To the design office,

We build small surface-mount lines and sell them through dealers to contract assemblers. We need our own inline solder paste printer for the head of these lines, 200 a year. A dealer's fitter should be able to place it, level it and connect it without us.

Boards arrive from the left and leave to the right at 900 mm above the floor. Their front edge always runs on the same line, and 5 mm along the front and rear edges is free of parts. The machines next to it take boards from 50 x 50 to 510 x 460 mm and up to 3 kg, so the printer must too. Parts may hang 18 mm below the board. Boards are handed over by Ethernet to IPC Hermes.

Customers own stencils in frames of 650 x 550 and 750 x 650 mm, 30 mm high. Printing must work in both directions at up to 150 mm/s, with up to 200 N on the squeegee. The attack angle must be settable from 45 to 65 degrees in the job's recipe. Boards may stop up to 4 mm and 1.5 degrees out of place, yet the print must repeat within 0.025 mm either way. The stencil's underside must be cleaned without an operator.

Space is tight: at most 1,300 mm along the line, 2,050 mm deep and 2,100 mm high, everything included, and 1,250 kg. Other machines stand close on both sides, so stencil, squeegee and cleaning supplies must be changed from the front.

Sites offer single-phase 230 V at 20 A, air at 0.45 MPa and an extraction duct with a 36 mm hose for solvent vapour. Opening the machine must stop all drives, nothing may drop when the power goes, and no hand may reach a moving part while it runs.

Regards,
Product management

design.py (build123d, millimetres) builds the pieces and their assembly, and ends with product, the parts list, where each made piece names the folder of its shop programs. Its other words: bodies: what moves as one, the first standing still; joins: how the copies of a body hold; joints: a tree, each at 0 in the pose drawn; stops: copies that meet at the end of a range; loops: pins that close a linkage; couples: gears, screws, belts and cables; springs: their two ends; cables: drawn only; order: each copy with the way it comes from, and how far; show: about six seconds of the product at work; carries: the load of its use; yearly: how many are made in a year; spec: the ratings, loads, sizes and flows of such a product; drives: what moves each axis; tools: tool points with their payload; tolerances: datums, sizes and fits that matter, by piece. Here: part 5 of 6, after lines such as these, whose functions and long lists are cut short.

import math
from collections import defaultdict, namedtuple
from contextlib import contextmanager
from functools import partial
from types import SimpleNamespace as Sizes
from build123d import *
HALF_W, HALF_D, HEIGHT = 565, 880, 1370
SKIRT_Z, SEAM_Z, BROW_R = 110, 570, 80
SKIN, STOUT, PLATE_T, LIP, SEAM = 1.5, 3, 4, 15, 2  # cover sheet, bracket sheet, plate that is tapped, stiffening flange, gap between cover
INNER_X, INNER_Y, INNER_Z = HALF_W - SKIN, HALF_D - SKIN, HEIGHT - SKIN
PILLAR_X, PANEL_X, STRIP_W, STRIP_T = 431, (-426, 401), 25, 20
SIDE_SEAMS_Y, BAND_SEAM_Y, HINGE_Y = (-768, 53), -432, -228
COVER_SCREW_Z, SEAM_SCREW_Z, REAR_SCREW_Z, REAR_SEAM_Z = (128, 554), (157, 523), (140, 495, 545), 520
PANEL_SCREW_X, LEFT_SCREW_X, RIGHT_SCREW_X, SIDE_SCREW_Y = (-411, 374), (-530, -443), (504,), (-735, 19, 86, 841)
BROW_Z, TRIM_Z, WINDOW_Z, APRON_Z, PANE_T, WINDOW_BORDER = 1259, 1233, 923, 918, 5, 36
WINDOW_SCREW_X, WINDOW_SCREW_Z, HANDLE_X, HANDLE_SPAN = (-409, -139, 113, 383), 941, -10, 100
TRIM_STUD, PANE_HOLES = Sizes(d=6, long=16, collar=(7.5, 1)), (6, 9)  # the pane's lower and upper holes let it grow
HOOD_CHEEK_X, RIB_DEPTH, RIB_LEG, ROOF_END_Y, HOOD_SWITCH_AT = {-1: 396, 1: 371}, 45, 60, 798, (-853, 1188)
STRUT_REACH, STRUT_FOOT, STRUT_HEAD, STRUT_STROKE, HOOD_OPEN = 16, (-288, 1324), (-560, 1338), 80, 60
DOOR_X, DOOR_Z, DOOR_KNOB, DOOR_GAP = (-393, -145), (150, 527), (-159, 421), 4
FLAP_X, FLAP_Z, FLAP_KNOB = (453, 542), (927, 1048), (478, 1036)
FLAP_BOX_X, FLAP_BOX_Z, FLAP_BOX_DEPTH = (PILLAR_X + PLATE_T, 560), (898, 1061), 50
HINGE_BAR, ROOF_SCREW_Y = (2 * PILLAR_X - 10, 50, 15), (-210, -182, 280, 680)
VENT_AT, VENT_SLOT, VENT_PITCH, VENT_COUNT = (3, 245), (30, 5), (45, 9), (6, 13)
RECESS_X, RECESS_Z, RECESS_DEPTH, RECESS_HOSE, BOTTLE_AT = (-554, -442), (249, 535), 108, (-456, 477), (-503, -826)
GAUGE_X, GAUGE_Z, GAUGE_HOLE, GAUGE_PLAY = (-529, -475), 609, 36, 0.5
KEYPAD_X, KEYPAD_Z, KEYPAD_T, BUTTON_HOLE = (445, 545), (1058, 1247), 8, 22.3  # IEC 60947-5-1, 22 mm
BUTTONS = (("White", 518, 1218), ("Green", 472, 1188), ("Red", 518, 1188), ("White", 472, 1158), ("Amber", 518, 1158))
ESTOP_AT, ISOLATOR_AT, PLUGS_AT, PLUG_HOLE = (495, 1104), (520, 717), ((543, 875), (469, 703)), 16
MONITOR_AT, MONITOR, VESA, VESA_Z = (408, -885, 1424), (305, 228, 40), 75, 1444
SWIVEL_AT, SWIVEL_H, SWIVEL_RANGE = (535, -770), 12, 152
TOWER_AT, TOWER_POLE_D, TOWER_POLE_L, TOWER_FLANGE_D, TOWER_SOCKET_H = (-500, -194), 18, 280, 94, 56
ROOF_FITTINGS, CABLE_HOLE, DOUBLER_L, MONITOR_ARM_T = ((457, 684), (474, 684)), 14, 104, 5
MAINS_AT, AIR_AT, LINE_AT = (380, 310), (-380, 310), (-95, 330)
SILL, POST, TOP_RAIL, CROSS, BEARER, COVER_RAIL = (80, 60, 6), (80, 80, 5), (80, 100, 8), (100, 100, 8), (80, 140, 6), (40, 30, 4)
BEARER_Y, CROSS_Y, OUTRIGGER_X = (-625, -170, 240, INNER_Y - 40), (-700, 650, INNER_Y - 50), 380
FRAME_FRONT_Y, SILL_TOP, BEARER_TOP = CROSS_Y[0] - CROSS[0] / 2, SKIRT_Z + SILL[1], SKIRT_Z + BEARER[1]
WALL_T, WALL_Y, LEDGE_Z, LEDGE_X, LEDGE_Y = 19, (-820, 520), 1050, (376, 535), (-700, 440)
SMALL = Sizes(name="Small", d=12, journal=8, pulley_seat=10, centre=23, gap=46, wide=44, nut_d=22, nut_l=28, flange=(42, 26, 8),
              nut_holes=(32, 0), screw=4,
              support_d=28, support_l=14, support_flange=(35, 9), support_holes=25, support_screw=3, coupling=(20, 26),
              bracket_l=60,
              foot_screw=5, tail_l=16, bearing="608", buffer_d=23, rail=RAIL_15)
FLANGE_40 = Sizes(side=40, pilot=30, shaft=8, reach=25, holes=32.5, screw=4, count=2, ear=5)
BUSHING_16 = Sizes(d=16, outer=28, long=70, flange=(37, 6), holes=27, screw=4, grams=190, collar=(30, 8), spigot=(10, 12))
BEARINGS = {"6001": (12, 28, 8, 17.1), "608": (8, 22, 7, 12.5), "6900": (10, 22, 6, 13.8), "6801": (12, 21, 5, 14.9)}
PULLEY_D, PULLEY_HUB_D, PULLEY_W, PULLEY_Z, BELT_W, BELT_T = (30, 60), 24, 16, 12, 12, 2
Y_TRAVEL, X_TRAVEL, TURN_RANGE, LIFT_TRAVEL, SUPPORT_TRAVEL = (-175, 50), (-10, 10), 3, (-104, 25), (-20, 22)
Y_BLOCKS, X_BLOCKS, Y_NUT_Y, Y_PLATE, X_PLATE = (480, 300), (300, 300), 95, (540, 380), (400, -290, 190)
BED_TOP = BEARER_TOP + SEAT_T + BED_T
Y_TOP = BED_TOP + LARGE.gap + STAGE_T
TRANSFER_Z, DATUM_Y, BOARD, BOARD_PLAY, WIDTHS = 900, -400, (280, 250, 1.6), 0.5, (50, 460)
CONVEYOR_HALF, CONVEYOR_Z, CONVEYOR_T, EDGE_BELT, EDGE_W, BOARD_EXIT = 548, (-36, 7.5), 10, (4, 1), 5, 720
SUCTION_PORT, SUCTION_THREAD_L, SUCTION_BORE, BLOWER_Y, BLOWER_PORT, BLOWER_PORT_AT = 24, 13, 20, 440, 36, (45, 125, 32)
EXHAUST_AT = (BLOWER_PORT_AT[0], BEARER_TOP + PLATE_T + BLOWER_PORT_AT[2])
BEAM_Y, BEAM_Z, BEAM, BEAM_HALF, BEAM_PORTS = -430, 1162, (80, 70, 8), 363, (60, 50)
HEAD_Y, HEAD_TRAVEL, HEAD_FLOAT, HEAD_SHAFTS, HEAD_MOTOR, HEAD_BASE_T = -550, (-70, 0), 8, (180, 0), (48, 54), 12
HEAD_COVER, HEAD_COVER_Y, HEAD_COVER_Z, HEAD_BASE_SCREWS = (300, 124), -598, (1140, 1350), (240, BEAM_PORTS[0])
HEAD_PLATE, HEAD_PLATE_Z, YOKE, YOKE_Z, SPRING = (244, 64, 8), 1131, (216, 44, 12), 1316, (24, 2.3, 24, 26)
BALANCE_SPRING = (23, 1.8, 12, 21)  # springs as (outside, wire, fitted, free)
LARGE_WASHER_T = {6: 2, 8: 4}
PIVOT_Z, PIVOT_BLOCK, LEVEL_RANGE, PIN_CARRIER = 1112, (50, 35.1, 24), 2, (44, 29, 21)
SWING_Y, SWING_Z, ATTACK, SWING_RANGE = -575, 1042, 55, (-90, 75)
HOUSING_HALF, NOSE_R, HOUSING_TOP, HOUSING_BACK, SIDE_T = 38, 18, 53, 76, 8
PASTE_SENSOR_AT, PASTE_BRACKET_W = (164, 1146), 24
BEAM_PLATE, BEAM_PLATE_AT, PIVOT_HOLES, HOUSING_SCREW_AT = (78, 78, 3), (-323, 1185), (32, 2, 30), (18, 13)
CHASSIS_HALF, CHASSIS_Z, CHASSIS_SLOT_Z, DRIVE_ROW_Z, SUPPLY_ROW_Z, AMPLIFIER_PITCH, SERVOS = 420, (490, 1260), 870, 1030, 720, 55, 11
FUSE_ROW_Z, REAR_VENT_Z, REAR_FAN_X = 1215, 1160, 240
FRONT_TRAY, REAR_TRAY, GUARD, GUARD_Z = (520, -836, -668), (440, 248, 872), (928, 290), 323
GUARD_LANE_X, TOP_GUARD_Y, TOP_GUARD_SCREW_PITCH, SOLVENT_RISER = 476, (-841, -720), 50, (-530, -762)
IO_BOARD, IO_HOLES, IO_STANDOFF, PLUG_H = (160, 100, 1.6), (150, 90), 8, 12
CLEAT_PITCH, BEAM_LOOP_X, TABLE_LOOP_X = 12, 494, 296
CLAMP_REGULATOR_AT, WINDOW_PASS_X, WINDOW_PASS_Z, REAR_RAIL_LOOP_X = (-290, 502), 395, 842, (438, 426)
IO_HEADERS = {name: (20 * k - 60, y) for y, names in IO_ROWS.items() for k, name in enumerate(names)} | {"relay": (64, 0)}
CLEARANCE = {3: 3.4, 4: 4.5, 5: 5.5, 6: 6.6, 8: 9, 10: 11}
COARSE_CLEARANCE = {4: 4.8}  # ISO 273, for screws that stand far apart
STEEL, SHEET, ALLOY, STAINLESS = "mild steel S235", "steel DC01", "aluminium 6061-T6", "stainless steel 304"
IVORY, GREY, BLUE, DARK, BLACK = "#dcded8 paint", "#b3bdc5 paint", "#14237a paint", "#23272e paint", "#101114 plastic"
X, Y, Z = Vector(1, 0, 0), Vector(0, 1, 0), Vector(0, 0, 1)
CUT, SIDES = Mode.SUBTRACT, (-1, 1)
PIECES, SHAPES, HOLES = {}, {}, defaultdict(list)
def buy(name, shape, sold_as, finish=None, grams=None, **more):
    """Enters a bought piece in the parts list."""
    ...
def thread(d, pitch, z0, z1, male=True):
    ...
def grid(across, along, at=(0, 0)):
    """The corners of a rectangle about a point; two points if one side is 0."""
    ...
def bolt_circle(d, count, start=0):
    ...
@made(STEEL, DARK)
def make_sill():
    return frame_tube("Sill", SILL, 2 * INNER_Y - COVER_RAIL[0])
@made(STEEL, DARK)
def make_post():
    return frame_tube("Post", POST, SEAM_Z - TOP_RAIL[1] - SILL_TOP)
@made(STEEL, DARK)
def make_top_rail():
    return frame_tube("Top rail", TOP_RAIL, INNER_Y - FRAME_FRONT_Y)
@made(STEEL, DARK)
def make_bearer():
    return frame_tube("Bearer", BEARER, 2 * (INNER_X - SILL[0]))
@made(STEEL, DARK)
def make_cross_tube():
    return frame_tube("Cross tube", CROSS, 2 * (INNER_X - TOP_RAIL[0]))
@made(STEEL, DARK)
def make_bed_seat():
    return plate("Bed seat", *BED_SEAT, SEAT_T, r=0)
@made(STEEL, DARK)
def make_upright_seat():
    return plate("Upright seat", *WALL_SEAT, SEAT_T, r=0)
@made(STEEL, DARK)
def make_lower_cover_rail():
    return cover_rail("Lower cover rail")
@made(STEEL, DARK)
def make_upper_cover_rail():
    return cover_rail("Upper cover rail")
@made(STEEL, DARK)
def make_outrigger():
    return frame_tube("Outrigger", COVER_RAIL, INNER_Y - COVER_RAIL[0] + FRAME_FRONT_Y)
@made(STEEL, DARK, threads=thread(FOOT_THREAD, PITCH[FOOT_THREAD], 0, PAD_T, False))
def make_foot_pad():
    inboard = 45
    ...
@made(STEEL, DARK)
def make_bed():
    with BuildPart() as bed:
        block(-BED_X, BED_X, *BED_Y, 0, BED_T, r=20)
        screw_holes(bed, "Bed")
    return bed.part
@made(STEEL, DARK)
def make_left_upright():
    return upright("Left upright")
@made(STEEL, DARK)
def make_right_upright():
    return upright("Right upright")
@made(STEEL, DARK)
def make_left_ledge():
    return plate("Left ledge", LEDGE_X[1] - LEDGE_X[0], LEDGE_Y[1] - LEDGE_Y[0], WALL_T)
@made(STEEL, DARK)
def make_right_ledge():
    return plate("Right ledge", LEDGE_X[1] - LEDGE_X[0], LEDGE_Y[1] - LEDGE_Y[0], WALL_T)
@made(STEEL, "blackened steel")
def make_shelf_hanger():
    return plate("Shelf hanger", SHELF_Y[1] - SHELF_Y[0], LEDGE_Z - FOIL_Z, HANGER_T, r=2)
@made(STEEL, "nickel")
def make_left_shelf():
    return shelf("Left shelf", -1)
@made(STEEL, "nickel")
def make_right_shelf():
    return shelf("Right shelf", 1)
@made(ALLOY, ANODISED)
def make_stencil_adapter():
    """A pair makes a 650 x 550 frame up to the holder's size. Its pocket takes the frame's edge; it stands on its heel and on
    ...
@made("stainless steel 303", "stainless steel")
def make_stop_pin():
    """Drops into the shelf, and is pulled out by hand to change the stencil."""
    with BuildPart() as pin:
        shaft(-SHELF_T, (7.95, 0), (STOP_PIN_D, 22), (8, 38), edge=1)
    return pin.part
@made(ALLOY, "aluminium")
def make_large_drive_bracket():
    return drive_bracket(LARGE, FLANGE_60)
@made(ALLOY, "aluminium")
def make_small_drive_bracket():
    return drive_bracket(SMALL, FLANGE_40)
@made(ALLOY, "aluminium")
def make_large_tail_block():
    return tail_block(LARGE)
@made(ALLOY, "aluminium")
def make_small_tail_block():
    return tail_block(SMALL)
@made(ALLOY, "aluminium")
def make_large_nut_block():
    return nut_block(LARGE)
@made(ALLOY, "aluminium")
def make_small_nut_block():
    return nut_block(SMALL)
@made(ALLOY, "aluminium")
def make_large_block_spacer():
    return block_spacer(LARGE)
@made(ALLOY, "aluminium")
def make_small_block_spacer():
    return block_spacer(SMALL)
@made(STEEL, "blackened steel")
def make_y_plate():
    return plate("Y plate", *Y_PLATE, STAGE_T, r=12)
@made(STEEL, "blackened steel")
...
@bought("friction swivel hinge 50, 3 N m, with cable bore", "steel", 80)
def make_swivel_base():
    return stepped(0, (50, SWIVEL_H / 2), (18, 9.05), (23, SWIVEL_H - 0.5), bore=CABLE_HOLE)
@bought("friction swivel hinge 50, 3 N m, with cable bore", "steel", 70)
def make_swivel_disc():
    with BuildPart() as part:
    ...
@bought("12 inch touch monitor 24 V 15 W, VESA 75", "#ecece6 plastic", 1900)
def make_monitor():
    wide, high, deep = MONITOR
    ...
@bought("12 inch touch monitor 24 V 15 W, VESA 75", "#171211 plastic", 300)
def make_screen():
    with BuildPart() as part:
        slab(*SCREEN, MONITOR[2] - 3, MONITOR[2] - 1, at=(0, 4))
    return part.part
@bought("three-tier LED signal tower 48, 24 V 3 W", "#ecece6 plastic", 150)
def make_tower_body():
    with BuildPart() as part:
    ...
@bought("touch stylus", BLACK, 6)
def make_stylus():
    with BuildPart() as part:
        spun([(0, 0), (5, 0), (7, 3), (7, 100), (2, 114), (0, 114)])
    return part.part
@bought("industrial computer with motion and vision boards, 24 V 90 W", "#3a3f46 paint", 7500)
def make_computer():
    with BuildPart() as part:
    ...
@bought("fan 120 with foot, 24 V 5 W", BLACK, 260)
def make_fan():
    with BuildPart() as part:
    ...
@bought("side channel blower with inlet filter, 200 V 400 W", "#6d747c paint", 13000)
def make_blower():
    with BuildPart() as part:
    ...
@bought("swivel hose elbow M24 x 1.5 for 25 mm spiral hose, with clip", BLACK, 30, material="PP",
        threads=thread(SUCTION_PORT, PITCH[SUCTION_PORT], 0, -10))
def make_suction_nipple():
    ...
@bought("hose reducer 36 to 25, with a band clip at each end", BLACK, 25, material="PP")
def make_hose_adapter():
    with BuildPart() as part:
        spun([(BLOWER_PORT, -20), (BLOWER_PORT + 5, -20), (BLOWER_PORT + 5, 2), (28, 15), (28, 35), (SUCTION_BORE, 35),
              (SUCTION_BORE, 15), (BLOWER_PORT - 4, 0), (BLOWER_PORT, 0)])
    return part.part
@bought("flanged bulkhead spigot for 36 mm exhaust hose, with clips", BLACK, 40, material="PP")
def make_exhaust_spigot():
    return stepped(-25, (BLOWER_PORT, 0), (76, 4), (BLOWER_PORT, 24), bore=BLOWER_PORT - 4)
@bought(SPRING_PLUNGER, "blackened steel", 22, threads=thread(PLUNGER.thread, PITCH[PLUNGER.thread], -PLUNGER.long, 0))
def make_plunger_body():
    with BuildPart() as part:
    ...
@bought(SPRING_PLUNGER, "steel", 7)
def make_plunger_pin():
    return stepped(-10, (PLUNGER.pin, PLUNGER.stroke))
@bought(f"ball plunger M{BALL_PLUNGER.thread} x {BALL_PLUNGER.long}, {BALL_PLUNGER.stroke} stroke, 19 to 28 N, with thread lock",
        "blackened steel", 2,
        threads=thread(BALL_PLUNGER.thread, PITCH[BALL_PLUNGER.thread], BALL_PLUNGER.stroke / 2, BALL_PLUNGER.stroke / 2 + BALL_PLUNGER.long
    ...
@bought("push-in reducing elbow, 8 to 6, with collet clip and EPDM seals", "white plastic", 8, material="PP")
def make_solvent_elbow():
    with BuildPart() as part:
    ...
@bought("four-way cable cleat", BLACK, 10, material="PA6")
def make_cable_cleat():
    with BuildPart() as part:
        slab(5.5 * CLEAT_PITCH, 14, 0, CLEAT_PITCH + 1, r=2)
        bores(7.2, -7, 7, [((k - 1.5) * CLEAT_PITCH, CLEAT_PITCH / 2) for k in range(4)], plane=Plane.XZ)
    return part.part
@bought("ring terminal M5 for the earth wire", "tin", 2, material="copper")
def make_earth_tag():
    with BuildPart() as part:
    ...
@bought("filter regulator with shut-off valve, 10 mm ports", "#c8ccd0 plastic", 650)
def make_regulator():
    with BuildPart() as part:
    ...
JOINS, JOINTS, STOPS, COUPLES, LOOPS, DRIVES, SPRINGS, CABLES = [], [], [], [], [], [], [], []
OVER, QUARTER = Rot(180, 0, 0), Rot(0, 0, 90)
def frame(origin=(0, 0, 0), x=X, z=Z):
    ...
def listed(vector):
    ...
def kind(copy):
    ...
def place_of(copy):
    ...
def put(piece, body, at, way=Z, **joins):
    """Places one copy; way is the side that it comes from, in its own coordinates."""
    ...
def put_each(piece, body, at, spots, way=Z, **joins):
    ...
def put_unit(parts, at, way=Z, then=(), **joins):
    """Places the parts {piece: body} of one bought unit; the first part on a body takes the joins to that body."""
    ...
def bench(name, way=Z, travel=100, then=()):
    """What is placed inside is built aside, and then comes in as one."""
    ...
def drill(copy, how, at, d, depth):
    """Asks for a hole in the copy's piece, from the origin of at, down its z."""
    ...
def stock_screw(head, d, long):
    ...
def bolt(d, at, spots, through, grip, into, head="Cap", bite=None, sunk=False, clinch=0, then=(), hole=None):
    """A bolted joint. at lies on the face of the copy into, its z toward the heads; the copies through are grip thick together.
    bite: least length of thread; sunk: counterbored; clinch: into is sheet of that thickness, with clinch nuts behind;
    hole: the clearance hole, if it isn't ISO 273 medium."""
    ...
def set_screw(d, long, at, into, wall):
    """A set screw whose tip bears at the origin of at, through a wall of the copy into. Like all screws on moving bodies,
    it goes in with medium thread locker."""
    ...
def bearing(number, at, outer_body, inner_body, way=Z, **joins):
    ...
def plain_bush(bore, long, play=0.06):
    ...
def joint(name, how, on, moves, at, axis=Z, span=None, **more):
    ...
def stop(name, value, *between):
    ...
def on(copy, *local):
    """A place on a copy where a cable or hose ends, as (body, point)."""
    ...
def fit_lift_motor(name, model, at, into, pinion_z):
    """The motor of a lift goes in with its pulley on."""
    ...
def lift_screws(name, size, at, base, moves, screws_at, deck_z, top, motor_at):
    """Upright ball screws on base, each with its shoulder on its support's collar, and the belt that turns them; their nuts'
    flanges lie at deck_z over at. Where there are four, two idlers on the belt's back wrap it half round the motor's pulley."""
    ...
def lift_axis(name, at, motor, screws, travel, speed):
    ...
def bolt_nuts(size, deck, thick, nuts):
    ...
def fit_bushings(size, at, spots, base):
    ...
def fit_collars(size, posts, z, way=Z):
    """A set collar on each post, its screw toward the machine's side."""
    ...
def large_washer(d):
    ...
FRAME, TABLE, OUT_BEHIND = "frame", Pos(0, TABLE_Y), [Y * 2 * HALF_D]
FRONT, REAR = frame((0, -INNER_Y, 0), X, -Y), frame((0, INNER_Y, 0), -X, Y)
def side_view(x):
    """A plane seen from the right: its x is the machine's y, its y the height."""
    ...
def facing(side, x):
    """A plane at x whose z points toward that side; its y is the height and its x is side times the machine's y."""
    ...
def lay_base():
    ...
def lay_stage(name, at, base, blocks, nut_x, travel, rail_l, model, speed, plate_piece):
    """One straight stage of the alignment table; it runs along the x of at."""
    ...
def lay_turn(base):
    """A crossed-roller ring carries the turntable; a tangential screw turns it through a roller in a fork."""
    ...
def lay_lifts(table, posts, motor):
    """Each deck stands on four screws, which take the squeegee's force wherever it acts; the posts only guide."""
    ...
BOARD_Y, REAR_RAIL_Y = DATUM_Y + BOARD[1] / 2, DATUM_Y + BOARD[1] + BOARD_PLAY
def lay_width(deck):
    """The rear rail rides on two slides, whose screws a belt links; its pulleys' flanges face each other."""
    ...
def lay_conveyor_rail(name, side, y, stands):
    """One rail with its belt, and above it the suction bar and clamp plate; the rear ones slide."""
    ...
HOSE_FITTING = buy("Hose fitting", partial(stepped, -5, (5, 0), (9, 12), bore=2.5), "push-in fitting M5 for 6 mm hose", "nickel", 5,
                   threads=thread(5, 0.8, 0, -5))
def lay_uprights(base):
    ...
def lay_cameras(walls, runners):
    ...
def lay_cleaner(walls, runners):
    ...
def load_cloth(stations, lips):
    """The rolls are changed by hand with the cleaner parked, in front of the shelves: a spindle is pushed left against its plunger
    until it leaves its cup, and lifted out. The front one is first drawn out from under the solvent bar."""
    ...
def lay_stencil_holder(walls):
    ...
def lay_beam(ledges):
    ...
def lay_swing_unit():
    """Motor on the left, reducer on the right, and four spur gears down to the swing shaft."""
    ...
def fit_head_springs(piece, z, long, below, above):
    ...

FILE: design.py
def lay_head(beam):
    """The screw moves a yoke; the two shafts hang in it between springs. The upper pair carries the slide's 45 N and the lower
    pair's preload, so that the blade's force rises from 4 N by 27 N for each mm of float."""
    at, slide = Pos(0, HEAD_Y, BEAM_Z), "head slide"
    under, plate_top = at * Pos(0, 0, -HEAD_BASE_T), Pos(0, HEAD_Y, HEAD_PLATE_Z + HEAD_PLATE[2])
    pivot_at = frame((0, SWING_Y - NOSE_R + PIVOT_BLOCK[2], PIVOT_Z), X, -Y)
    with bench("head", -Y):
        base = put("Head base", "beam", under)
        fit_bushings(BUSHING_16, under * OVER, grid(*HEAD_SHAFTS), base)
        motor_at = at * Pos(*HEAD_MOTOR, HEAD_MOTOR_Z) * QUARTER * OVER
        pillars = put_each("Motor pillar", "beam", at * Pos(*HEAD_MOTOR) * QUARTER, motor_holes(FLANGE_40))
        for foot, pillar in ((place_of(pillar) * OVER, pillar) for pillar in pillars):  # wide holes let the motor tension its belt
            drill(base, "plain", foot * Pos(0, 0, HEAD_BASE_T), CLEARANCE[5], HEAD_BASE_T)
            put(buy("Pillar washer", partial(ring, 4.3, 12, 1), "large washer 4.3 x 12 x 1", "zinc steel"), "beam",
                foot * Pos(0, 0, HEAD_BASE_T))
            bolt(4, foot, [(0, 0)], [], HEAD_BASE_T + 1, pillar)
        screws = lift_screws("head lift", SMALL, at, base, "yoke", [(0, 0)], YOKE_Z - BEAM_Z, YOKE_Z + YOKE[2] - BEAM_Z, HEAD_MOTOR)
        motor = fit_lift_motor("head lift", "Braked servo 100", motor_at, pillars, HEAD_MOTOR_Z - PULLEY_Z - PULLEY_W)
        with bench("head slide", -Z):
            deck = put("Head plate", slide, Pos(0, HEAD_Y, HEAD_PLATE_Z))
            shafts = put_each("Head shaft", slide, plate_top, grid(*HEAD_SHAFTS))
            for rod in shafts:
                bolt(6, place_of(rod) * OVER, [(0, 0)], deck, HEAD_PLATE[2], rod)
            carrier = put("Pin carrier", slide, pivot_at * Pos(0, 0, -PIN_CARRIER[2] - 1), -Y)
            bolt(5, Pos(0, pivot_at.position.Y + 1 + PIN_CARRIER[2] / 2, HEAD_PLATE_Z), grid(30, 0), deck, HEAD_PLATE[2], carrier)
            with bench("swing unit", -Z):
                housing = lay_swing_unit()
                with bench("pivot block"):
                    pivot = put("Pivot block", "swing unit", pivot_at)
                    for spot in bolt_circle(*PIVOT_HOLES):
                        drill(pivot, "tapped", pivot_at * Pos(*spot, PIVOT_BLOCK[2]), 3, 5)
                    put("Pivot spacer", "swing unit", pivot_at * Pos(0, 0, BEARINGS["6801"][2]))
                    radius, top = BEARINGS["6801"][1] / 2 - 0.05, SWING_Z + HOUSING_TOP + PIVOT_BLOCK[1] - PIVOT_Z
                    set_screw(4, 6, pivot_at * frame((0, radius, PIVOT_BLOCK[2] / 2 - 1), X, Y), pivot, top - radius)
                    for z, way in ((0, -Z), (PIVOT_BLOCK[2] - 7, Z)):
                        bearing("6801", pivot_at * Pos(0, 0, z), "swing unit", slide, way, press=pivot)
                bolt(4, Pos(0, pivot_at.position.Y - PIVOT_BLOCK[2] / 2, SWING_Z + HOUSING_TOP), grid(32, 0), pivot, PIVOT_BLOCK[1],
                     housing, bite=4, sunk=True)
            pin = buy("Load pin", partial(stepped, -PIN_CARRIER[2] - 1, (12, PIVOT_BLOCK[2] - 2), (14.5, PIVOT_BLOCK[2] + 1)),
                      "load measuring pin 12 mm, 500 N", "stainless steel", 45)
            put(pin, slide, pivot_at)
            set_screw(4, 6, pivot_at * frame((6, 0, -6), Y, X), carrier, PIN_CARRIER[0] / 2 - 6)
        spring_z = YOKE_Z - SPRING[2]
        collars = fit_collars(BUSHING_16, shafts, spring_z - BUSHING_16.collar[1] - plate_top.position.Z)
        fit_head_springs("Head spring", spring_z, SPRING[2], slide, "yoke")
        with bench("yoke"):
            yoke, sleeve = put("Yoke", "yoke", Pos(0, HEAD_Y, YOKE_Z)), SPRING[2] - HEAD_FLOAT
            sleeves = put_each(plain_bush(BUSHING_16.d, sleeve + YOKE[2] + BALANCE_SPRING[2]), "yoke",
                               Pos(0, HEAD_Y, YOKE_Z - sleeve), grid(*HEAD_SHAFTS), press=yoke)
        bolt_nuts(SMALL, yoke, YOKE[2], screws.nuts)
        fit_head_springs("Balance spring", YOKE_Z + YOKE[2], BALANCE_SPRING[2], "yoke", slide)
        washers = put_each(large_washer(6), slide, Pos(0, HEAD_Y, YOKE_Z + YOKE[2] + BALANCE_SPRING[2]), grid(*HEAD_SHAFTS))
        for washer, rod in zip(washers, shafts):
            bolt(6, place_of(washer), [(0, 0)], [], LARGE_WASHER_T[6], rod)
    bolt(6, Pos(0, BEAM_Y, BEAM_Z) * OVER, grid(*HEAD_BASE_SCREWS), base, HEAD_BASE_T, beam)
    hanger = put("Sensor bracket", "beam", frame((PASTE_SENSOR_AT[0], BEAM_Y - BEAM[0] / 2 - 20, PASTE_SENSOR_AT[1]), -Z, X), -Y)
    bolt(4, frame((PASTE_SENSOR_AT[0] + 17, BEAM_Y - BEAM[0] / 2, BEAM_Z + BEAM[1] / 2), X, -Y), grid(0, 16), hanger, 2, beam, bite=8)
    slant = place_of(hanger) * Pos(0, -PASTE_BRACKET_W / 2, -3) * Rot(0, 45, 0) * Pos(26, 0, 5)
    sensor = put("Paste sensor", "beam", slant)
    bolt(3, slant * OVER, grid(18, 0), hanger, 2, sensor, "Button")
    cover = put("Head cover", "beam", frame((0, HEAD_COVER_Y + SKIN, HEAD_COVER_Z[0]), X, -Y))
    for side in SIDES:
        bolt(4, frame((side * (HEAD_COVER[0] / 2 - SKIN), HEAD_Y - 5, BEAM_Z - HEAD_BASE_T / 2), Y, X * side), grid(46, 0), cover,
             SKIN, base, "Button")

    # the head goes down only over the foil; at the steepest attack the blade lands after 60 mm, and the float takes 8 more
    lift_axis("head lift", at, motor, screws, HEAD_TRAVEL, 100)
    joint("head float", "slide", "yoke", slide, at, Z, (0, HEAD_FLOAT), after={"head lift": -30})
    stop("head float", 0, washers[0], sleeves[0])
    stop("head float", HEAD_FLOAT, collars[0], sleeves[0])
    joint("levelling", "hinge", slide, "swing unit", pivot_at, Z, (-LEVEL_RANGE, LEVEL_RANGE), holds_by="load")
    for side in SIDES:
        stop("levelling", side * LEVEL_RANGE, pivot, deck)

DEVICES = {  # width, height, depth, grams, finish, what it is
    "Mains terminal": (50, 60, 51, 150, "#d5d6d2 plastic", "covered mains terminal block 250 V 30 A, L, N and earth"),
    "Network switch": (36, 100, 90, 300, "#2c2f35 plastic", "five-port network switch with power over Ethernet, 24 V 15 W"),
    "Servo amplifier": (40, 168, 135, 900, "#2c2f35 plastic",
                        "servo amplifier 200 V 400 W, 2.8 A, 8.4 A peak, with brake output, earth terminals and two network ports"),
    "Stepper driver": (60, 168, 110, 800, "#2c2f35 plastic", "four-axis stepper driver 24 V 2 A, with two network ports"),
    "Inverter": (68, 168, 120, 1200, "#d5d6d2 plastic", "blower inverter 200 V 400 W, with earth terminals and network port"),
    "Breaker": (36, 85, 75, 250, "#d5d6d2 plastic", "two-pole earth-leakage circuit breaker 230 V 20 A, 30 mA"),
    "Fuse strip": (770, 40, 70, 1500, "#d5d6d2 plastic", "covered distribution strip 250 V 25 A, twelve ways with 5 A fuses, and earth bar"),
    "Noise filter": (70, 110, 60, 800, "zinc steel", "mains noise filter 250 V 20 A"),
    "Contactor": (45, 85, 90, 400, "#55595f plastic", "four-pole contactor 230 V 25 A, 24 V coil, with mirror contact"),
    "Safety relay": (30, 100, 115, 250, "#e3b90f plastic", "two-channel safety relay 24 V with monitored reset, four safety contacts of 5 A"),
    "Power supply": (85, 125, 125, 1600, "aluminium", "power supply 230 V to 24 V 20 A, with four fused outputs of 5 A"),
    "Load amplifier": (30, 100, 90, 150, "#d5d6d2 plastic", "load cell amplifier 24 V, with two network ports"),
    "Dump valve": (50, 60, 60, 400, "#c8ccd0 plastic", "3/2 solenoid dump valve 24 V 2 W with soft start, venting when off"),
    "Valve manifold": (130, 70, 60, 900, "#c8ccd0 plastic", "manifold of six 5/2 solenoid valves 24 V 0.4 W"),
    "Clamp regulator": (40, 40, 60, 200, "#c8ccd0 plastic", "pressure regulator 0.05 to 0.45 MPa, with gauge and return check valve"),
    "Ejector": (40, 100, 60, 300, "#c8ccd0 plastic", "vacuum ejector with filter"),
    "Solvent pump": (60, 80, 70, 450, "#2c2f35 plastic", "solvent metering pump 24 V 6 W"),
}


def fit_device(name, at, base):
    wide, high, deep, grams, finish, sold_as = DEVICES[name]
    copy = put(buy(name, partial(device, wide, high, deep), sold_as, finish, grams), FRAME, at)
    span = wide - 60 if wide > 200 else 0
    bolt(4, at, grid(span, high + 16), copy, 2, base, bite=4, hole=COARSE_CLEARANCE[4] if span else None)
    return copy


def fit_earth(d, at, into):
    """An earth wire's tag, on bare metal under a screw of its own; the wire leaves along y."""
    bolt(d, at, [(0, 0)], put("Earth tag", FRAME, at), 1, into, bite=d + 1)


def lay_electrics(base):
    front, rear = Pos(0, 0, SILL_TOP), Pos(0, 0, BEARER_TOP)
    shelf_y = sum(FRONT_TRAY[1:]) / 2
    wall = frame((0, BEARER_Y[0] - BEARER[0] / 2, 0), X, -Y)
    guard = put("Guard", FRAME, wall * Pos(0, GUARD_Z))
    bolt(5, wall, [(x, BEARER_TOP - drop) for x in (-400, 0, 400) for drop in (20, 55)], guard, SKIN, base.bearers[0], "Button")
    deck = put("Front tray", FRAME, front, -Y)
    for side in SIDES:
        bolt(5, front, grid(0, 50, (side * (FRONT_TRAY[0] - 12), shelf_y - 40)), deck, PLATE_T, base.sills[side], bite=5)
    for piece, x, y, across in (("Computer", sum(DOOR_X) / 2, shelf_y, 218), ("Fan", VENT_AT[0], FRONT_TRAY[1] + 22, 138)):
        unit = put(piece, FRAME, front * Pos(x, y, PLATE_T), -Y)
        bolt(4, place_of(unit), grid(across, 0, (0, -10)), unit, 2, deck, bite=4)
    fit_device("Solvent pump", front * Pos(-440, shelf_y + 26, PLATE_T), deck)
    # behind the service door, the board clamp's force is set to suit each board
    fit_device("Clamp regulator", frame((0, FRAME_FRONT_Y, 0), X, -Y) * Pos(*CLAMP_REGULATOR_AT) * QUARTER, base.crosses[0])
    guard = put("Top guard", FRAME, Pos(0, 0, SEAM_Z))
    for rigger in base.riggers:
        bolt(5, place_of(rigger) * Pos(0, 0, COVER_RAIL[1]), grid(TOP_GUARD_SCREW_PITCH, 0), guard, SKIN, rigger, "Button")
    put(GROMMET, FRAME, Pos(*SOLVENT_RISER, SEAM_Z + SKIN), press=guard)
    deck = put("Rear tray", FRAME, rear, Y)
    for bearer, y in zip(base.bearers[2:], (REAR_TRAY[1] + 12, BEARER_Y[3])):
        bolt(5, rear, grid(2 * REAR_TRAY[0] - 60, 0, (0, y)), deck, PLATE_T, bearer, bite=5)
    blower = put("Blower", FRAME, rear * Pos(0, BLOWER_Y, PLATE_T) * Rot(0, 0, 180), travel=330, then=OUT_BEHIND)
    bolt(5, place_of(blower), grid(200, 70, (0, 45)), blower, 4, deck, bite=6, clinch=PLATE_T)
    put("Hose adapter", FRAME, frame((-EXHAUST_AT[0], BLOWER_Y + BLOWER_PORT_AT[1], EXHAUST_AT[1]), X, Y), clamp=blower)
    regulator = put("Regulator", FRAME, rear * Pos(AIR_AT[0], 740, PLATE_T))
    bolt(4, place_of(regulator), grid(66, 0), regulator, 2, deck, bite=4)
    fit_device("Dump valve", rear * Pos(-290, 650, PLATE_T), deck)
    fit_device("Valve manifold", rear * Pos(-330, 520, PLATE_T), deck)
    fit_device("Ejector", rear * Pos(-200, 520, PLATE_T), deck)
    fit_device("Mains terminal", rear * Pos(MAINS_AT[0], 745, PLATE_T), deck)
    fit_earth(5, Pos(INNER_X - SILL[0] / 2, 630, SILL_TOP), base.sills[1])

    back = frame((0, CROSS_Y[1] + CROSS[0] / 2, 0), -X, Y)
    face = back * Pos(0, 0, PLATE_T)
    with bench("chassis"):
        chassis = put("Chassis", FRAME, back)
        for k in range(SERVOS):
            fit_device("Servo amplifier", face * Pos(-360 + k * AMPLIFIER_PITCH, DRIVE_ROW_Z), chassis)
        fit_device("Fuse strip", face * Pos(0, FUSE_ROW_Z), chassis)
        for name, x in (("Stepper driver", 260), ("Inverter", 345)):
            fit_device(name, face * Pos(x, DRIVE_ROW_Z), chassis)
        for name, x in (("Breaker", -370), ("Noise filter", -300), ("Contactor", -225), ("Contactor", -165), ("Power supply", -80),
                        ("Safety relay", 0), ("Load amplifier", 60),
                        ("Network switch", 110)):
            fit_device(name, face * Pos(x, SUPPLY_ROW_Z), chassis)
        fit_earth(4, face * Pos(-320, 590) * QUARTER, chassis)
        at = back * Pos(230, SUPPLY_ROW_Z)
        for spot in grid(*IO_HOLES):
            drill(chassis, "plain", at * Pos(*spot, PLATE_T), 4.2, PLATE_T)
        long = IO_STANDOFF + 2
        put_each(buy("Standoff", partial(ring, 3, 4.2, long), f"STANDOFF M3x{long}"), FRAME, at, grid(*IO_HOLES), -Z, press=chassis)
        board = put("Interface board", FRAME, at * Pos(0, 0, long))
        put_each(stock_screw("Button", 3, 8), FRAME, place_of(board) * Pos(0, 0, IO_BOARD[2]), grid(*IO_HOLES))
    bolt(6, back, grid(2 * CHASSIS_HALF - 80, 40, (0, SEAM_Z - 45)), chassis, PLATE_T, base.crosses[1], bite=8,
         then=[Y * 10, Z * 80, Y * 250])
    # room air is blown in under the drives, and leaves through the slots above them
    for fan in put_each("Fan", FRAME, Pos(0, INNER_Y - 22, SEAM_Z), grid(2 * REAR_FAN_X, 0)):
        bolt(4, place_of(fan), grid(138, 0, (0, -10)), fan, 2, base.crosses[-1], bite=4)


def cover_screws(at, cover, into, spots):
    bolt(6, at, spots, cover, SKIN, into, "Truss", bite=8)


def hang_door(name, piece, panel, hinges, catch_at, knob_at):
    """A flush door on weld-on hinges, whose x points across the door, with a magnetic catch."""
    sold_as = "weld-on butt hinge 50"
    leaves = {buy("Door hinge leaf", partial(hinge_leaf, 50, 3.6, 1.2, -2.7, False), sold_as, "blackened steel", 12,
                  material=SHEET): FRAME,
              buy("Door hinge wing", partial(hinge_leaf, 50, 3.6, 1.2, -2.7, True), sold_as, "blackened steel", 12,
                  material=SHEET): name}
    door = put(piece, name, FRONT)
    for hinge in hinges:
        put_unit(leaves, FRONT * Pos(0, 0, SKIN) * hinge, -Z, weld=[panel, door])
    catch = put("Catch", FRAME, FRONT * catch_at, -Z, glue=panel)
    pull = put("Door pull", name, FRONT * Pos(*knob_at, SKIN))
    bolt(3, place_of(pull) * OVER, [(0, 0)], door, SKIN, pull, "Button", bite=3)
    joint(name, "hinge", FRAME, name, FRONT * Pos(0, 0, SKIN) * hinges[0], -Y, (0, 110), holds_by="hand")
    stop(name, 0, door, catch)


GROMMET = buy("Grommet", partial(stepped, -MONITOR_ARM_T, (CABLE_HOLE + 0.5, 0), (19, 3), bore=6), "rubber grommet for a 14 hole",
              "black rubber", 1, material="rubber EPDM")
LOCK_RING = buy("Lock ring", partial(ring, 22, 28, 5), "lock ring M22 x 1", BLACK, 3, threads=thread(22, 1, 0, 5, False))


def bolt_on_pillar(foot, spots, band_copy, back=0):
    """Screws a foot down on a pillar's top from inside, through a doubler; a grommet lines its cable hole."""
    at = place_of(foot) * OVER
    middle = math.copysign(INNER_X + PILLAR_X + PLATE_T, at.position.X) / 2
    doubler = put("Doubler", FRAME, Pos(middle, at.position.Y + back, INNER_Z - PLATE_T), -Z, weld=band_copy)
    bolt(4, at, spots, [band_copy, doubler], SKIN + PLATE_T, foot, "Button", bite=4)
    under = at * Pos(0, 0, SKIN + PLATE_T)
    drill(doubler, "plain", under, CABLE_HOLE, PLATE_T)
    sleeve = buy("Sleeve grommet", partial(stepped, -8, (CABLE_HOLE + 0.5, 0), (19, 3), bore=6),
                 "rubber sleeve grommet for a 14 hole", "black rubber", 2, material="rubber EPDM")
    put(sleeve, FRAME, under, press=[doubler, band_copy, foot])


def lay_controls(band_copy):
    """Keypad, isolator and the monitor's swivel on the right pillar."""
    outside = FRONT * Pos(0, 0, SKIN)
    pad, face = put("Keypad", FRAME, outside), outside * Pos(0, 0, KEYPAD_T)
    corners = grid(KEYPAD_X[1] - KEYPAD_X[0] - 14, KEYPAD_Z[1] - KEYPAD_Z[0] - 16, (sum(KEYPAD_X) / 2, -sum(KEYPAD_Z) / 2))
    bolt(3, outside * OVER, corners, band_copy, SKIN, pad, "Button", bite=3)
    colours = {"White": "#f2f2ee", "Green": "#0c7d48", "Red": "#e01b24", "Amber": "#f4a40b"}
    for colour, x, z in BUTTONS:
        sold_as = f"{colour.lower()} push button 22 mm, 24 V" + ", two make contacts" * (colour == "White")
        put_unit({buy(f"{colour} button", partial(stepped, -40, (22, 0), (26, 4)), sold_as, BLACK, 20,
                      threads=thread(22, 1, 0, -20)): FRAME,
                  buy(f"{colour} button cap", partial(stepped, 4, (19, 5.5)), sold_as, colours[colour] + " plastic", 1): FRAME},
                 face * Pos(x, z))
    sold_as = "emergency stop button 22 mm, two break contacts, with yellow disc"
    put_unit({buy("Stop button base", partial(stepped, -45, (22, 0), (60, 1.5), (28, 14)), sold_as, "#f6d511 plastic", 45,
                  threads=thread(22, 1, 0, -20)): FRAME,
              buy("Stop button", partial(stepped, 14, (40, 26), (36, 28)), sold_as, "#e0222c plastic", 12): FRAME},
             face * Pos(*ESTOP_AT))
    put_each(LOCK_RING, FRAME, outside * Pos(0, 0, -5), [ESTOP_AT, *[button[1:] for button in BUTTONS]], -Z)
    escutcheon = put("Switch plate", FRAME, outside)
    put_unit({"Isolator face": FRAME, "Isolator knob": FRAME}, outside * Pos(*ISOLATOR_AT, SKIN))
    put("Isolator", FRAME, FRONT * Pos(*ISOLATOR_AT), -Z)
    plug = buy("Hole plug", partial(stepped, -5, (PLUG_HOLE + 0.5, 0), (20, 1.5)), "rubber blanking plug 16", "black rubber", 2,
               material="rubber EPDM")
    put(plug, FRAME, outside * Pos(*PLUGS_AT[0]), press=band_copy)
    put(plug, FRAME, outside * Pos(*PLUGS_AT[1], SKIN), press=escutcheon)

    at = Pos(*SWIVEL_AT, HEIGHT)
    swivel = put_unit({"Swivel base": FRAME, "Swivel disc": "monitor"}, at)
    bolt_on_pillar(swivel[0], bolt_circle(36, 3, 60), band_copy, 25)
    joint("monitor swivel", "hinge", FRAME, "monitor", at, Z, (0, SWIVEL_RANGE), holds_by=swivel)
    return swivel[1]


def lay_monitor(disc):
    at = frame(MONITOR_AT, X, -Y)
    with bench("monitor"):
        bracket = put("Monitor bracket", "monitor", frame((0, MONITOR_AT[1] + MONITOR_ARM_T, 0), X, -Y))
        put(GROMMET, "monitor", place_of(disc) * Pos(0, 0, SWIVEL_H + MONITOR_ARM_T), press=bracket)
        monitor, _ = put_unit({"Monitor": "monitor", "Screen": "monitor"}, at)
        bolt(4, at * Pos(0, VESA_Z - MONITOR_AT[2]) * OVER, grid(VESA, VESA), bracket, MONITOR_ARM_T, monitor, "Button", bite=9)
        put("Stylus", "monitor", at * frame((MONITOR[0] / 2 - 17, -124, MONITOR[2] + 6), X, Y), press=monitor)  # it lies in a springy clip
    bolt(4, place_of(disc) * Pos(0, 0, SWIVEL_H), bolt_circle(36, 3, 60), bracket, MONITOR_ARM_T, disc, "Button", bite=5)

def lay_tower(band_copy):
    at = Pos(*TOWER_AT, HEIGHT)
    foot = put("Tower flange", FRAME, at)
    bolt_on_pillar(foot, bolt_circle(60, 3), band_copy)
    pole = put("Tower pole", FRAME, at * Pos(0, 0, 20))
    set_screw(4, 4, at * frame((0, TOWER_POLE_D / 2, 42), X, Y), foot, 4)
    sold_as = PIECES["Tower body"]["bought"]
    parts = [buy("Tower neck", partial(stepped, -18, (23, 0), bore=TOWER_POLE_D), sold_as, "#ecece6 plastic", 5), "Tower body"]
    for k, (name, colour) in enumerate((("Green", "#0a8468"), ("Amber", "#f08a0c"), ("Red", "#c4141e"))):
        parts.append(buy(f"{name} lamp", partial(stepped, 108 + 31 * k, (48, 139 + 31 * k)), sold_as, colour + " plastic", 30))
    parts.append(buy("Tower cap", partial(stepped, 201, (48, 208)), sold_as, "#ecece6 plastic", 8))
    neck, *_ = put_unit(dict.fromkeys(parts, FRAME), place_of(pole) * Pos(0, 0, TOWER_POLE_L))
    set_screw(4, 4, place_of(neck) * frame((0, TOWER_POLE_D / 2, -9), X, Y), neck, 2.5)


def lay_covers(base, ledges):
    ribs = {}
    for side, hand in zip(SIDES, ("Left", "Right")):
        skin, outer = side_view(side * INNER_X - SKIN * (side < 0)), facing(side, side * INNER_X)
        for piece, edge, seam in ((f"{hand} louvred cover", *SIDE_SCREW_Y[:2]), (f"{hand} plain cover", *SIDE_SCREW_Y[:1:-1])):
            cover = put(piece, FRAME, skin, Z * side)
            for member, edge_z, seam_z in zip((base.sills[side], base.rails[side]), COVER_SCREW_Z, SEAM_SCREW_Z):
                cover_screws(outer, cover, member, [(side * edge, edge_z), (side * seam, seam_z)])
        with bench(f"{hand.lower()} side panel", X * side):
            panel = put(f"{hand} side panel", FRAME, skin)
            put("Shutter", FRAME, skin * Pos(0, 0, -side * SKIN), Z * -side, weld=panel)  # spot welds
        bolt(5, Pos(side * (HALF_W - 24), 0, SEAM_Z), [(0, y) for y in (-560, 0, 620)], panel, SKIN, base.rails[side], bite=6)
        bolt(4, Pos(side * (LEDGE_X[1] - 10), 0, LEDGE_Z), [(0, y) for y in (-660, -130, 420)], ledges[side], WALL_T, panel, bite=5,
             clinch=SKIN)
        with bench(f"{hand.lower()} pillar"):  # stitch welded inside
            bands = [put(f"{hand} band", FRAME, FRONT), put(f"{hand} rear band", FRAME, REAR)]
            put("Front cheek", FRAME, skin, Z * side, weld=bands[0])
            put("Rear cheek", FRAME, skin, Z * side, weld=bands[1])
            ribs[side] = put("Rib", FRAME, side_view(side * PILLAR_X - PLATE_T * (side < 0)), Z * -side, weld=bands)
            if side < 0:
                for x in GAUGE_X:
                    gauge = put_unit({"Gauge": FRAME, "Gauge display": FRAME}, FRONT * Pos(x, GAUGE_Z, SKIN))
                    JOINS.append([*gauge, "glue"])  # the display is part of the gauge as sold
                    put("Gauge clip", FRAME, FRONT * Pos(x, GAUGE_Z), -Z, clamp=gauge[0])
                switch = put("Hood switch", FRAME, side_view(-PILLAR_X) * Pos(*HOOD_SWITCH_AT))
                bolt(4, place_of(switch), grid(0, 64), switch, 14, ribs[side], bite=3)
                lay_tower(bands[1])
            else:
                hang_door("flap", "Flap", bands[0], [Pos(sum(FLAP_X) / 2, FLAP_Z[0] + DOOR_GAP / 2) * QUARTER],
                          Pos(FLAP_X[1] - 30, FLAP_Z[1]), FLAP_KNOB)
                box = put("Flap box", FRAME, FRONT * Pos(0, 0, -FLAP_BOX_DEPTH), -Z)
                bolt(4, facing(-1, FLAP_BOX_X[0]), grid(0, 110, (INNER_Y - 30, sum(FLAP_BOX_Z) / 2)), ribs[side], PLATE_T, box, "Button",
                     bite=4, clinch=SKIN)
                cap = buy("Port cap", partial(stepped, -4, (8.3, 0), (11, 5), (7, 9)), "rubber cap for a spare 8 mm port",
                          "#8b9096 rubber", 1, material="rubber EPDM")
                put_each(cap, FRAME, Pos(0, 0, HEIGHT), ROOF_FITTINGS, press=bands[1])
                swivel_disc = lay_controls(bands[0])
                fit_earth(4, facing(-1, PILLAR_X) * Pos(-845, 660) * Rot(0, 0, -90), ribs[side])
        for strip, member, y in ((bands[0], base.cover_rails[1], 22 - INNER_Y), (bands[1], base.rails[side], INNER_Y - 22)):
            outward = Y * math.copysign(1, y)
            bolt(5, Pos(0, y, SEAM_Z), [(side * x, 0) for x in ((447, 502) if y < 0 else (503, 544))], strip, SKIN, member, bite=6,
                 then=[outward * -70, X * -side * 170, outward * 200])

    def front_cover(cover, xs):
        for rail, z in zip(base.cover_rails, COVER_SCREW_Z):
            cover_screws(FRONT, cover, rail, [(x, z) for x in xs])

    with bench("bottle corner", -Y):
        corner = put("Left corner", FRAME, FRONT)
        recess = put("Bottle recess", FRAME, FRONT * Pos(0, 0, -RECESS_DEPTH), -Z, weld=corner)
        put(GROMMET, FRAME, place_of(recess) * Pos(*RECESS_HOSE, SKIN), press=recess)
    front_cover(corner, LEFT_SCREW_X)
    with bench("bottle", -Y, 120):
        put("Bottle", FRAME, Pos(*BOTTLE_AT, RECESS_Z[0]), rests=recess)
        cap = put("Bottle cap", FRAME, Pos(*BOTTLE_AT, RECESS_Z[0] + BOTTLE_H))
        put("Bottle elbow", FRAME, place_of(cap), press=cap)
    front_cover(put("Right corner", FRAME, FRONT), RIGHT_SCREW_X)
    front_cover(put("Lower strip", FRAME, FRONT), [PILLAR_X - STRIP_W / 2])
    with bench("vent panel", -Y):
        panel = put("Vent panel", FRAME, FRONT)
        hang_door("service door", "Service door", panel,
                  [Pos(DOOR_X[0] + DOOR_GAP / 2, z) for z in (DOOR_Z[0] + 70, DOOR_Z[1] - 70)], Pos(DOOR_X[1], DOOR_KNOB[1] + 30),
                  DOOR_KNOB)
    front_cover(panel, PANEL_SCREW_X)

    strip = put("Upper strip", FRAME, frame((PILLAR_X, -HALF_D, SEAM_Z + 1), Z, -X), then=[Z * 900])
    middle = STRIP_T / 2
    bolt(4, facing(-1, PILLAR_X), [(HALF_D - middle, 750), (HALF_D - middle, 1200), (260, HEIGHT - middle)], strip, STRIP_W,
         ribs[1], "Button", bite=3)
    apron, spacer = put("Apron", FRAME, FRONT), buy("Spacer", partial(ring, CLEARANCE[4], 9, 5), "steel spacer 4.5 x 9 x 5",
                                                    "zinc steel")
    for side, x, into in ((-1, -PILLAR_X, ribs[-1]), (1, PILLAR_X - STRIP_W, strip)):
        spots = [(side * (HALF_D - 14), z) for z in (SEAM_Z + 80, APRON_Z - 60)]
        put_each(spacer, FRAME, facing(-side, x), spots, X * side)
        bolt(4, facing(-side, x), spots, apron, 5 + SKIN, into, bite=5, then=[X * -side * 10, Y * 30, Z * 800])

    with bench("lower rear cover", Y):
        cover = put("Lower rear cover", FRAME, REAR)
        nut = buy("Gland nut", partial(hex_nut, 20, 26, 5), "lock nut M20 x 1.5", "nickel", 8, threads=thread(20, 1.5, 0, 5, False))
        for name, sold_as, bore, (x, z) in (("Mains gland", "cable gland M20 with strain relief", 11, MAINS_AT),
                                            ("Air inlet", "bulkhead fitting M20 for 10 mm hose", 10, AIR_AT),
                                            ("Line socket", "bulkhead Ethernet socket M20", 0, LINE_AT)):
            put(buy(name, partial(stepped, -12, (20, 0), (26, 6), (22, 24), bore=bore), sold_as, "nickel", 30,
                    threads=thread(20, 1.5, 0, -12)), FRAME, REAR * Pos(-x, z, SKIN))
            put(nut, FRAME, REAR * Pos(-x, z, -5), -Z)
        # the blower's air, with its solvent vapour, leaves here for the plant's extraction duct
        spigot = put("Exhaust spigot", FRAME, REAR * Pos(-EXHAUST_AT[0], EXHAUST_AT[1], SKIN))
        bolt(4, place_of(spigot), bolt_circle(60, 3, 90), spigot, 4, cover, "Button", bite=4, clinch=SKIN)
    columns = (-390, 0, 390)
    cover_screws(REAR, cover, base.bearers[-1], [(x, REAR_SCREW_Z[0]) for x in columns])
    cover_screws(REAR, cover, base.crosses[-1], [(x, REAR_SCREW_Z[1]) for x in columns])
    with bench("roof"):
        roof = put("Roof", FRAME, Pos(0, 0, INNER_Z))
        bar = put("Hinge bar", FRAME, Pos(0, sum(ROOF_SCREW_Y[:2]) / 2, INNER_Z - HINGE_BAR[2]), -Z, weld=roof)  # stitch welds
    for side in SIDES:
        bolt(4, facing(-side, side * PILLAR_X), [(-side * y, HEIGHT - 30) for y in ROOF_SCREW_Y], roof, SKIN, ribs[side],
             "Button", bite=4, then=OUT_BEHIND)
    lay_hood(ribs, bar, apron)
    with bench("upper rear cover", Y, 150):
        cover = put("Upper rear cover", FRAME, REAR)
    cover_screws(REAR, cover, base.crosses[-1], [(x, REAR_SCREW_Z[2]) for x in columns])
    bolt(4, place_of(roof), [(x, ROOF_END_Y - 20) for x in columns], roof, SKIN, cover, "Button", bite=4, clinch=SKIN)
    lay_monitor(swivel_disc)

def lay_hood(ribs, bar, apron):
    """Shut, its weight (60 N m) outweighs the struts (53); open, they (60 N m) outweigh it (41)."""
    body, struts, feet = "hood", {}, {}
    pad = buy("Hood pad", partial(rubber_pad, 20, 10, WINDOW_Z - APRON_Z), "self-adhesive rubber pad 20 x 10 x 5", "black rubber",
              1, material="rubber EPDM")
    pads = put_each(pad, FRAME, Pos(sum(PANEL_X) / 2, 5 - INNER_Y, APRON_Z), grid(760, 0), glue=apron)
    at = facing(-1, PILLAR_X) * Pos(-STRUT_FOOT[0], STRUT_FOOT[1] + 5)
    mounts = {-1: ribs[-1], 1: put("Strut block", FRAME, at)}
    bolt(4, at, grid(100, 12, (0, 6)), mounts[1], STRIP_W, ribs[1], "Button", bite=4, then=OUT_BEHIND)
    with bench(body):
        skin = put("Hood", body, FRONT)
        surround = put("Window frame", body, FRONT * Pos(0, 0, -STOUT), -Y, weld=skin)  # spot welds
        cheeks = {side: put("Hood cheek", body, side_view(side * HOOD_CHEEK_X[side] - STOUT * (side < 0)), X, weld=[skin, surround])
                  for side in SIDES}
        pane = put("Window", body, FRONT)
        outside = FRONT * Pos(0, 0, PANE_T)
        lower, upper = ([(x, z) for x in WINDOW_SCREW_X] for z in (WINDOW_SCREW_Z, (TRIM_Z + BROW_Z - SEAM) / 2))
        for spots, d in zip((lower, upper), PANE_HOLES):
            for spot in spots:
                drill(pane, "plain", outside * Pos(*spot), d, PANE_T)
        bolt(5, FRONT, lower, [], PANE_T, surround, "Button", bite=5, clinch=STOUT)
        with bench("window trim", -Y):  # it clamps the pane's upper edge, by studs on its back
            put_each("Trim stud", body, outside, upper, -Z, weld=put("Window trim", body, outside))
        for spot in upper:
            drill(surround, "plain", FRONT * Pos(*spot), CLEARANCE[TRIM_STUD.d], STOUT)
        put_each("Nut M6", body, FRONT * Pos(0, 0, -STOUT) * OVER, [(x, -z) for x, z in upper])  # 2 N m, with a dry locking patch
        magnet = put("Hood magnet", body, side_view(-HOOD_CHEEK_X[-1] - STOUT) * Pos(*HOOD_SWITCH_AT) * OVER)
        bolt(4, place_of(magnet) * OVER, grid(0, 16), cheeks[-1], STOUT, magnet, "Button")
        handle = put("Handle", body, outside * Pos(HANDLE_X, WINDOW_SCREW_Z))
        bolt(4, place_of(handle) * OVER, grid(HANDLE_SPAN, 0), [surround, pane], STOUT + PANE_T, handle, "Button")
        pin_l = STRUT_REACH + STRUT_EYE[1] / 2 + 0.1
        for side, hand in zip(SIDES, ("left", "right")):
            x = HOOD_CHEEK_X[side] + STOUT + STRUT_REACH
            pin = put("Strut pin", body, frame((side * (x - STRUT_REACH), *STRUT_HEAD), Y, X * side), travel=80)
            at = frame((side * x, *STRUT_FOOT), Vector(0, *STRUT_HEAD) - Vector(0, *STRUT_FOOT), X)
            struts[side] = put_unit({"Strut tube": f"{hand} strut", "Strut rod": f"{hand} strut rod"}, at, Z * side)
            bolt(5, place_of(pin), [(0, 0)], [], pin_l, cheeks[side], "Button", bite=5.5, clinch=STOUT)
            feet[side] = put("Strut pin", FRAME, frame((side * (x + STRUT_REACH), *STRUT_FOOT), Y, X * -side), -Z)
    sold_as, top = "butt hinge 64", Pos(0, HINGE_Y, HEIGHT)
    leaves = {buy("Hood hinge leaf", partial(hinge_leaf, 64, 7.6, 2, -4, False), sold_as, "blackened steel", 35): FRAME,
              buy("Hood hinge wing", partial(hinge_leaf, 64, 7.6, 2, -4, True), sold_as, "blackened steel", 35): body}
    for x, _ in grid(605, 0, (sum(PANEL_X) / 2, 0)):
        parts = put_unit(leaves, top * Pos(x, 0, 4) * Rot(0, 0, -90))
        bolt(4, top * Pos(0, 0, -SKIN), grid(44, 0, (x, 17)), [parts[0], "Roof-1"], 2 + SKIN, bar, "Button")
        bolt(4, top, grid(44, 0, (x, -17)), parts[1], 2, skin, "Button", bite=4, clinch=SKIN)
    joint(body, "hinge", FRAME, body, top * Pos(0, 0, 4), -X, (0, HOOD_OPEN), after={"monitor swivel": 90}, holds_by=struts[1])
    for side, hand in zip(SIDES, ("left", "right")):
        bolt(5, place_of(feet[side]), [(0, 0)], [], pin_l, mounts[side], "Button", bite=5.5, clinch=PLATE_T * (side < 0),
             then=[X * -side * 10, *OUT_BEHIND])
        at = place_of(struts[side][0])
        joint(f"{hand} strut", "hinge", FRAME, f"{hand} strut", at)
        joint(f"{hand} strut rod", "slide", f"{hand} strut", f"{hand} strut rod", at, X, (0, STRUT_STROKE))
        LOOPS.append({"between": [f"{hand} strut rod", body], "at": [at.position.X, *STRUT_HEAD], "axis": [1, 0, 0]})
    stop(body, 0, surround, pads[0])


def lay_machine():
    base = lay_base()
    y_plate = lay_stage("table y", TABLE * Pos(0, 0, BED_TOP) * QUARTER, base.bed, Y_BLOCKS, Y_NUT_Y, Y_TRAVEL, 640, "Servo 400",
                        250, "Y plate")
    x_plate = lay_stage("table x", TABLE * Pos(0, 0, Y_TOP), y_plate, X_BLOCKS, 0, X_TRAVEL, 440, "Servo 200", 50, "X plate")
    deck, front_stands = lay_lifts(*lay_turn(x_plate))
    rear_stands = lay_width(deck)
    lay_conveyor_rail("front", -1, DATUM_Y, front_stands)
    lay_conveyor_rail("rear", 1, REAR_RAIL_Y, rear_stands)
    board = put("Work board", "board", Pos(0, BOARD_Y, TRANSFER_Z))
    joint("board feed", "slide", "support", "board", place_of(board), X, (-BOARD_EXIT, BOARD_EXIT), loose=True)
    walls, runners = lay_uprights(base)
    lay_cameras(walls, runners)
    cleaner = lay_cleaner(walls, runners)
    ledges = lay_stencil_holder(walls)
    lay_head(lay_beam(ledges))
    load_cloth(*cleaner)
    lay_electrics(base)
    lay_covers(base, ledges)


# ---------------------------------------------------------------- Cables and hoses

MAINS, LINK, EARTH = (11, "black rubber"), (5, "black rubber"), (4, "#7fae2a plastic")
SERVO, STEPPER, LOW_VOLT = (7, "#d9731a rubber"), (5, "#55595f rubber"), (4, "#2a4a9a plastic")
SIGNAL, DATA, AIR_MAIN = (4, "#33363b rubber"), (4, "#8d8f96 rubber"), (10, "#3b8fd0 plastic")
AIR, VACUUM, SUCTION, SOLVENT = (4, "#3b8fd0 plastic"), (6, "#3b8fd0 plastic"), (25, "#4a4d52 rubber"), (6, "white plastic")
EXHAUST = (BLOWER_PORT, "#4a4d52 rubber")


def run(start, *moves, to=None):
    """A stretch that is tied to one body. From start = (body, point) it goes along each (axis, coordinate);
    a bare axis leads level with the point to."""
    body, corners = start[0], [Vector(start[1])]
    for move in moves:
        axis, value = move if isinstance(move, tuple) else (move, to[1].dot(move))
        if abs(step := value - corners[-1].dot(axis)) > 0.01:
            corners.append(corners[-1] + axis * step)
    return body, corners


def cable(sort, first, *more):
    """Rounds the corners of its runs. Further runs are given from their far ends, and a free loop joins each to the one before."""
    (d, finish), through = sort, []
    for body, corners in (first, *[(body, corners[::-1]) for body, corners in more]):
        for a, b in zip(corners, corners[1:]):
            long, before, after = (b - a).length, 3.5 * d * (a is not corners[0]), 3.5 * d * (b is not corners[-1])
            for reach, bend in ((before, before), (long - after, after)):
                if not bend or long > before + after + 1:
                    through.append([body, listed(a + (b - a) * (reach / long)), listed((b - a) / long)])
    CABLES.append({"d": d, "finish": finish, "through": through})


def wire(sort, start, *moves, to):
    cable(sort, run(start, *moves, to=to))


def plug(copy, end, x=0):
    """A place on a device's upper (1) or lower (-1) plug strip."""
    _, high, deep, *_ = DEVICES[kind(copy)]
    return on(copy, x, end * high / 2, deep + PLUG_H / 2)


def header(name):
    return on("Interface board-1", *IO_HEADERS[name], IO_BOARD[2])


def from_drive(number, y):
    """Down from a servo amplifier, and forward through the chassis."""
    return plug(f"Servo amplifier-{number}", -1), (Z, CHASSIS_SLOT_Z + 25), (Y, y)


def from_stepper_driver(number, y):
    return plug("Stepper driver-1", -1, 14 * number - 35), (Z, CHASSIS_SLOT_Z + 25), (Y, y)


def from_board(name, y):
    """Up from a header of the interface board, and forward through the chassis."""
    return header(name), (Y, 750), (Z, CHASSIS_SLOT_Z - 25), (Y, y)


def cleat_way(middle, k):
    return middle + (1.5 - k) * CLEAT_PITCH
